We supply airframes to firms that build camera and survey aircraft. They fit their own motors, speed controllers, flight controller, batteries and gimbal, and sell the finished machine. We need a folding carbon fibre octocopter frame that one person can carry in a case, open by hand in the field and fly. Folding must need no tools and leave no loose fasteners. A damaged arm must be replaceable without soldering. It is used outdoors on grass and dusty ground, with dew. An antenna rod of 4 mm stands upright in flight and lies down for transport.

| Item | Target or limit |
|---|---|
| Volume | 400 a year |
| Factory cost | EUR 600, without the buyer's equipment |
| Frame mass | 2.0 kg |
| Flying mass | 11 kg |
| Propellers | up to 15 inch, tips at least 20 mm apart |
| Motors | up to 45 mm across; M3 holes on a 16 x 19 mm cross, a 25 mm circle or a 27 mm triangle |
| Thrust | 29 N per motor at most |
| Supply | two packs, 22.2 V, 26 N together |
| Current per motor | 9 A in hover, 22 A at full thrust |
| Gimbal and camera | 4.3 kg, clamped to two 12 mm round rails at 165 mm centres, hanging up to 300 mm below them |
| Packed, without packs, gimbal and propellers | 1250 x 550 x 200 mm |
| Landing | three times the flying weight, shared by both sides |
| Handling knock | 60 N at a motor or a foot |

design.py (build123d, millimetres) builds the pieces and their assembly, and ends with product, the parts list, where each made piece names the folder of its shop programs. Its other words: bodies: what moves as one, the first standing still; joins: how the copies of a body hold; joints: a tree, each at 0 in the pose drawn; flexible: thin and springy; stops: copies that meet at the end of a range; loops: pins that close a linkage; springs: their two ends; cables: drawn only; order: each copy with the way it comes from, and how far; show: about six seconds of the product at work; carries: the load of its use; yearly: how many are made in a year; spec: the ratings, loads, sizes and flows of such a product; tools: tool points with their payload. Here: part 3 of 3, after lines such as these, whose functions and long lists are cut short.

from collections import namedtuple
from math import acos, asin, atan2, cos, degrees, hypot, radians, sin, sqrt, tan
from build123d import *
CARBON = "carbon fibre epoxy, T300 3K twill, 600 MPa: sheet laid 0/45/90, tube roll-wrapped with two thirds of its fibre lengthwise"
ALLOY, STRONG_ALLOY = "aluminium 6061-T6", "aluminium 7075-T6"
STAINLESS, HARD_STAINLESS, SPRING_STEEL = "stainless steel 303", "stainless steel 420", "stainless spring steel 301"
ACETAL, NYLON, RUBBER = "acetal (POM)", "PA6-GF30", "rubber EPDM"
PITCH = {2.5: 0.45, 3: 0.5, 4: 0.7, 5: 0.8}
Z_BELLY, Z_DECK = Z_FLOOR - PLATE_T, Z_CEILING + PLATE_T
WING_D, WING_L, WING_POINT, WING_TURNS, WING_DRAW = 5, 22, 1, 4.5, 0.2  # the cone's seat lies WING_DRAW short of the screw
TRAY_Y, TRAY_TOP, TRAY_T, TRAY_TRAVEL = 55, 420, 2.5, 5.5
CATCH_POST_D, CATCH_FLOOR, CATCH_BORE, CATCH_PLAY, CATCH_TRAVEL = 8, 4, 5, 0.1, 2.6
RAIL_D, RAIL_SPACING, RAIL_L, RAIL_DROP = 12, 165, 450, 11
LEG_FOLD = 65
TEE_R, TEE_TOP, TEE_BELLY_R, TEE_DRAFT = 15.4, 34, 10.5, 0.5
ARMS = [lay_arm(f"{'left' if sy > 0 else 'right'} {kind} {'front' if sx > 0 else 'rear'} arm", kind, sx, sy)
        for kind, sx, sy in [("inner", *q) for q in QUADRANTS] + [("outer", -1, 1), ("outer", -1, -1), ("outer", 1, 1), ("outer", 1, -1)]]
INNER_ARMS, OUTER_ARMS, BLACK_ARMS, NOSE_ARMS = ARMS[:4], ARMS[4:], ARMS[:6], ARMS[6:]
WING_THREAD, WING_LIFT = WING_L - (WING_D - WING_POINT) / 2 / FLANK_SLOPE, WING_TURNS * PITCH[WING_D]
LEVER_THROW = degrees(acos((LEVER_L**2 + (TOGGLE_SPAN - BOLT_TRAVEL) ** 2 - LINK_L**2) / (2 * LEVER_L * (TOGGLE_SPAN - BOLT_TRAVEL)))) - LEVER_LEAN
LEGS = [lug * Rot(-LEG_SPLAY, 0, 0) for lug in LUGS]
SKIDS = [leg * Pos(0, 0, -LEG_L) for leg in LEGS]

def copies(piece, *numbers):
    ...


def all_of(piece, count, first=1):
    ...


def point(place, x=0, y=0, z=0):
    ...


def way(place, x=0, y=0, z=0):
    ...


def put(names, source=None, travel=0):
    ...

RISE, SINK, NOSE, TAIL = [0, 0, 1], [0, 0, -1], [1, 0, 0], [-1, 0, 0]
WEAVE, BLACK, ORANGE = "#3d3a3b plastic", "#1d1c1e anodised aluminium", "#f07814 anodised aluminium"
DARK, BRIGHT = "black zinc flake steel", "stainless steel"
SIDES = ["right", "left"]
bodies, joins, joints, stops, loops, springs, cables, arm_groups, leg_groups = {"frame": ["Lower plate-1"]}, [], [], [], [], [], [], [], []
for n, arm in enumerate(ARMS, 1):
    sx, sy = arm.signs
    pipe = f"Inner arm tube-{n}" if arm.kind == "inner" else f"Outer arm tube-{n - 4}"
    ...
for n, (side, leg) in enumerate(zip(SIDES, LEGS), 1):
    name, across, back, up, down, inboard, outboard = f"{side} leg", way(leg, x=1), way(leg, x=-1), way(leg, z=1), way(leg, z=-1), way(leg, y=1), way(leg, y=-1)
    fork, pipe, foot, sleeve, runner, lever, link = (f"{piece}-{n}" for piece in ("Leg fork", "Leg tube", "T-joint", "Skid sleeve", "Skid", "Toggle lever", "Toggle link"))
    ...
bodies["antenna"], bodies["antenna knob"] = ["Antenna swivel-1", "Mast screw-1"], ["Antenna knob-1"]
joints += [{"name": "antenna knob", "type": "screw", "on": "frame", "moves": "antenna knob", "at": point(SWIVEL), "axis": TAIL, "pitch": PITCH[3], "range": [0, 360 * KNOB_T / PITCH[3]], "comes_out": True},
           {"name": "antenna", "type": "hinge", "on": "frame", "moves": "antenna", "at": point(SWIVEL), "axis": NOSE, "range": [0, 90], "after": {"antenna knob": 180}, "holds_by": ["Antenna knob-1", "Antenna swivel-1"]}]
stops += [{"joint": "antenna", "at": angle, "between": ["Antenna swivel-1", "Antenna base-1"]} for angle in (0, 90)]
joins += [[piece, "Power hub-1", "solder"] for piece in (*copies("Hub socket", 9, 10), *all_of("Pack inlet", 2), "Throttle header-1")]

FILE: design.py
hub_group = {"group": "hub", "steps": [put("Power hub-1"), put(all_of("Hub socket", 10), RISE, 10), put(all_of("Pack inlet", 2) + ["Throttle header-1"], RISE, 10)]}
deck_group = {"group": "deck", "steps": [
    put("Upper plate-1"), put("Reinforcing ring-1", RISE, 10), put(all_of("Long tray post", 4) + all_of("Short tray post", 2) + all_of("Catch post", 2), RISE, 10),
    put(all_of("Long post screw", 6) + all_of("Short post screw", 2), SINK, 15), put(all_of("Catch spring", 2), RISE, 20), put(all_of("Catch pin", 2), RISE, 15), put(all_of("Catch button", 2), TAIL, 10),
    put("Antenna base-1", RISE, 10), put(all_of("Antenna base screw", 2), SINK, 10)]}
order = [
    put("Lower plate-1"), put(all_of("Rail hanger", 4), SINK, 10), put(all_of("Hanger screw", 8), RISE, 12), put(all_of("Rail grommet", 4), NOSE, 12),
    put(all_of("Lock block", 8) + all_of("Plate spacer", 6) + all_of("Pivot post", 8), RISE, 10), put(all_of("Belly screw", 22) + all_of("Pivot foot screw", 8), SINK, 12),
    put("Leg lug-1", [0, -1, 0], 45), put("Leg lug-2", [0, 1, 0], 45), put(all_of("Lug screw", 4), SINK, 14),
    hub_group, put(all_of("Hub spacer", 6), RISE, 10), put("@hub", RISE, 40), put(all_of("Hub screw", 6), RISE, 15), put(all_of("Hub nut", 6), SINK, 10),
    *arm_groups, *[put(f"@{arm.name}", RISE, 40) for arm in ARMS], put(all_of("Lead plug", 8), RISE, 15), put(all_of("Wave washer", 8), RISE, 15), put(all_of("Pivot cap", 8), RISE, 15),
    deck_group, put("@deck", RISE, 20), put(all_of("Pivot screw", 8), RISE, 20), put(all_of("Deck screw", 18) + all_of("Ring screw", 4) + copies("Lug screw", 5, 6), RISE, 14),
    put(all_of("Lock spring", 8), RISE, 10), put(all_of("Wing screw", 8), RISE, 25),
    put("Antenna swivel-1", RISE, 20), put("Mast screw-1", [0, 1, 0], 8), put("Antenna pivot screw-1", NOSE, 20), put("Antenna knob-1", TAIL, 8), *leg_groups,
    *[step for n, (side, leg) in enumerate(zip(SIDES, LEGS), 1)
      for step in (put(f"Hinge bush-{n}", way(leg, x=1), 12), put(f"@{side} leg", way(leg, z=-1), 30), put(f"Hinge screw-{n}", way(leg, x=-1), 35), put(f"Hinge nut-{n}", way(leg, x=1), 12))],
    put(all_of("Gimbal rail", 2), NOSE, 350), put(copies("Rail clamp", 1, 4), NOSE, 120), put(copies("Rail clamp", 2, 3), TAIL, 120),
    put(copies("Rail clamp screw", 1, 2), [0, 1, 0], 15), put(copies("Rail clamp screw", 3, 4), [0, -1, 0], 15),
    *[{"put": [f"Battery tray-{n}"], "path": [[TRAY_TRAVEL, 0, 0], [0, 0, 10]], "aside": {piece: [0, 0, -CATCH_TRAVEL] for piece in bodies[f"{side} catch"]}} for n, side in enumerate(SIDES, 1)]]


def made(folder, material, finish):
    return {"folder": folder, "material": material, "finish": finish}


def bought(name, finish=DARK):
    return {"bought": name, "finish": finish}


product = {
    "name": "Folding carbon octocopter frame",
    "yearly": 400,
    "pieces": {
        "Lower plate": made("lower_plate", CARBON, WEAVE), "Upper plate": made("upper_plate", CARBON, WEAVE), "Reinforcing ring": made("ring", ALLOY, ORANGE),
        "Plate spacer": made("spacer", ALLOY, BLACK), "Lock block": made("lock_block", ALLOY, BLACK), "Spacing shim": made("shim", ACETAL, "black plastic"),
        "Pivot post": made("pivot_post", STRONG_ALLOY, BLACK), "Pivot cap": made("pivot_cap", STRONG_ALLOY, BLACK), "Lock spring": made("lock_spring", SPRING_STEEL, "blackened steel"),
        "Arm root": made("arm_root", ALLOY, BLACK), "Inner arm tube": made("inner_tube", CARBON, WEAVE), "Outer arm tube": made("outer_tube", CARBON, WEAVE),
        "Lock collar": made("lock_collar", ALLOY, BLACK), "Motor plate": made("motor_plate", CARBON, WEAVE), "ESC plate": made("esc_plate", CARBON, WEAVE),
        "Motor mount": made("motor_mount", ALLOY, BLACK), "Nose motor mount": made("motor_mount", ALLOY, ORANGE),
        "Mount cap": made("motor_cap", ALLOY, BLACK), "Nose mount cap": made("motor_cap", ALLOY, ORANGE),
        "Power hub": made("hub", "FR4", "black plastic"), "Hub spacer": made("hub_spacer", ACETAL, "black plastic"),
        "Long tray post": made("long_post", ALLOY, BLACK), "Short tray post": made("short_post", ALLOY, BLACK), "Battery tray": made("tray", CARBON, WEAVE),
        "Catch post": made("catch_post", ALLOY, BLACK), "Catch pin": made("catch_pin", STAINLESS, BRIGHT), "Catch spring": made("catch_spring", SPRING_STEEL, BRIGHT),
        "Antenna base": made("antenna_base", ALLOY, BLACK), "Antenna swivel": made("antenna_swivel", ALLOY, BLACK), "Antenna knob": made("antenna_knob", ALLOY, BLACK),
        "Rail hanger": made("hanger", ALLOY, BLACK), "Gimbal rail": made("rail", CARBON, WEAVE), "Rail clamp": made("rail_clamp", ALLOY, BLACK),
        "Leg lug": made("leg_lug", STRONG_ALLOY, BLACK), "Leg fork": made("leg_fork", STRONG_ALLOY, BLACK), "Leg tube": made("leg_tube", CARBON, WEAVE),
        "Hinge bush": made("hinge_bush", STAINLESS, BRIGHT), "Spring cup": made("spring_cup", ACETAL, "black plastic"),
        "Leg bolt": made("leg_bolt", HARD_STAINLESS, BRIGHT), "Bolt spring": made("bolt_spring", SPRING_STEEL, BRIGHT),
        "Slide collar": made("slide_collar", ALLOY, BLACK), "Leg clamp": made("leg_clamp", ALLOY, BLACK),
        "Toggle lever": made("toggle_lever", ALLOY, BLACK), "Toggle link": made("toggle_link", ALLOY, BLACK), "Toggle bush": made("toggle_bush", STAINLESS, BRIGHT),
        "T-joint": made("tee", NYLON, "#2b292a plastic"), "Skid sleeve": made("skid_sleeve", CARBON, WEAVE), "Skid": made("skid", CARBON, WEAVE),
        "Skid ferrule": made("skid_ferrule", ALLOY, BLACK), "Skid bumper": made("bumper", RUBBER, "#33302e rubber"),
        "Belly screw": bought("ISO7380 M2.5x8"), "Deck screw": bought("ISO7380 M2.5x8"), "Ring screw": bought("ISO10642 M2.5x10"),
        "Pivot screw": bought("ISO4762 M4x16", BRIGHT), "Pivot foot screw": bought("ISO7380 M4x8", BRIGHT),
        "Collar screw": bought("ISO4762 M2.5x10"), "Clamp screw": bought("ISO4762 M2.5x16"), "Motor plate screw": bought("ISO10642 M2.5x6"), "ESC plate screw": bought("ISO7380 M2.5x6"),
        "Hub screw": bought("ISO4762 M2.5x12"), "Hub nut": bought("ISO10511 M2.5", BRIGHT), "Long post screw": bought("ISO7380 M2.5x8"), "Short post screw": bought("ISO4762 M2.5x10"),
        "Mast screw": bought("ISO4026 M3x4"), "Antenna base screw": bought("ISO7380 M2.5x5"), "Antenna pivot screw": bought("ISO7380 M3x16"),
        "Rail clamp screw": bought("ISO4762 M2.5x10"), "Hanger screw": bought("ISO10642 M3x8"), "Lug screw": bought("ISO7380 M3x10"), "Hinge screw": bought("ISO7380 M4x25"), "Hinge nut": bought("ISO10511 M4", BRIGHT),
        "Leg clamp screw": bought("ISO4762 M2.5x10", BRIGHT), "Keeper screw": bought("ISO4762 M2.5x10", BRIGHT),
        "Toggle screw": bought("ISO7380 M2.5x8", BRIGHT), "Knee screw": bought("ISO7380 M2.5x6", BRIGHT), "Toggle stop": bought("ISO4762 M2.5x4"),
        "T-joint screw": bought("ISO4762 M3x40"), "Skid screw": bought("ISO4762 M3x30"), "T-joint nut": bought("ISO10511 M3", BRIGHT),
        "Wave washer": {**bought("crest-to-crest wave spring 10.8 x 8.3, three turns 0.3 thick, 2.5 free, 35 N at 2.0", BRIGHT), "material": SPRING_STEEL, "grams": 0.27, "flexible": True},
        "Cross pin": {**bought("slotted spring pin 3 x 30, ISO 8752", BRIGHT), "material": "stainless steel", "grams": 1},
        "Fork pin": {**bought("slotted spring pin 2 x 4, ISO 8752", BRIGHT), "material": "stainless steel", "grams": 0.06},
        "Catch button": {**bought("slotted spring pin 2.5 x 18, ISO 8752"), "material": "steel", "grams": 0.4},
        "Wing screw": {**bought("wing screw M5 x 22, class 8.8, with 60 degree cone point and moulded wings", "#161517 plastic"), "material": "steel", "grams": 4,
                       "threads": [{"male": True, "d": WING_D, "pitch": PITCH[WING_D], "from": [0, 0, 0], "to": [0, 0, -WING_THREAD]}]},
        "Rail grommet": {**bought("rubber grommet 11.5 x 15.5 x 5", "black rubber"), "material": RUBBER, "grams": 1.2},
        "Lead grommet": {**bought("open rubber grommet 7 x 10 x 2.5", "black rubber"), "material": RUBBER, "grams": 0.3},
        "Hub socket": {**bought("XT30 (2+2) female socket for boards, upright, 15 A and 30 A in bursts", "black plastic"), "material": "PA6", "grams": 1.2},
        "Tip socket": {**bought("XT30 (2+2) female socket for wires, 15 A and 30 A in bursts", "black plastic"), "material": "PA6", "grams": 1.2},
        "Lead plug": {**bought("XT30 (2+2) male plug for wires, 15 A and 30 A in bursts", "black plastic"), "material": "PA6", "grams": 1},
        "Pack inlet": {**bought("XT90 male connector, 90 A in bursts", "black plastic"), "material": "PA6", "grams": 10},
        "Throttle header": {**bought("boxed pin header, 2 x 5 ways at 2.54, upright", "black plastic"), "material": "PA6", "grams": 2},
    },
    "bodies": bodies, "joins": joins, "joints": joints, "stops": stops, "loops": loops, "springs": springs, "cables": cables, "order": order,
    "carries": [{"on": ["Gimbal rail-1", "Gimbal rail-2"], "newtons": 42}, {"on": ["Battery tray-1", "Battery tray-2"], "newtons": 26}],
    # Gimbal and camera, the 4.3 kg that is left of 11 kg all up, hang from both rails.
    "tools": [{"on": f"Gimbal rail-{n}", "at": [0, side * RAIL_SPACING / 2, Z_BELLY - RAIL_DROP], "payload_kg": 2.15} for n, side in ((1, -1), (2, 1))],
    "spec": {"grams": 2000, "size": [None, None, TRAY_TOP], "volts": 22.2, "use": "outdoor",
             # Full thrust on an inner and an outer arm, and one leg's half of a landing at three times the weight.
             "loads": [*({"on": f"Motor plate-{n}", "newtons": 29, "way": RISE, "at": point(ARMS[n - 1].mount)} for n in (1, 7)),
                       {"on": "T-joint-1", "newtons": 162, "way": RISE, "at": point(SKIDS[0], z=-TEE_BELLY_R)}]},
    "show": [
        {"move": {arm.name: arm.swing for arm in OUTER_ARMS}, "seconds": 1.5},
        {"move": {**{arm.name: arm.swing for arm in INNER_ARMS}, **{f"{side} catch": -CATCH_TRAVEL for side in SIDES}}, "seconds": 1},
        {"move": {**{f"{arm.name} lock": -360 * WING_TURNS for arm in ARMS}, "antenna knob": 180, **{f"{side} tray": TRAY_TRAVEL for side in SIDES}}, "seconds": 1},
        {"move": {"antenna": 90, **{f"{side} tray": 0 for side in SIDES}, **{f"{side} lever": LEVER_THROW for side in SIDES}}, "seconds": 0.7},
        {"move": {**{f"{side} leg": LEG_FOLD for side in SIDES}, **{f"{side} catch": 0 for side in SIDES}}, "seconds": 1.2},
        {"move": {"antenna": 0, **{f"{side} leg": 0 for side in SIDES}}, "seconds": 1},
        {"move": {"antenna knob": 0, **{f"{side} lever": 0 for side in SIDES}}, "seconds": 0.5},
    ],
}
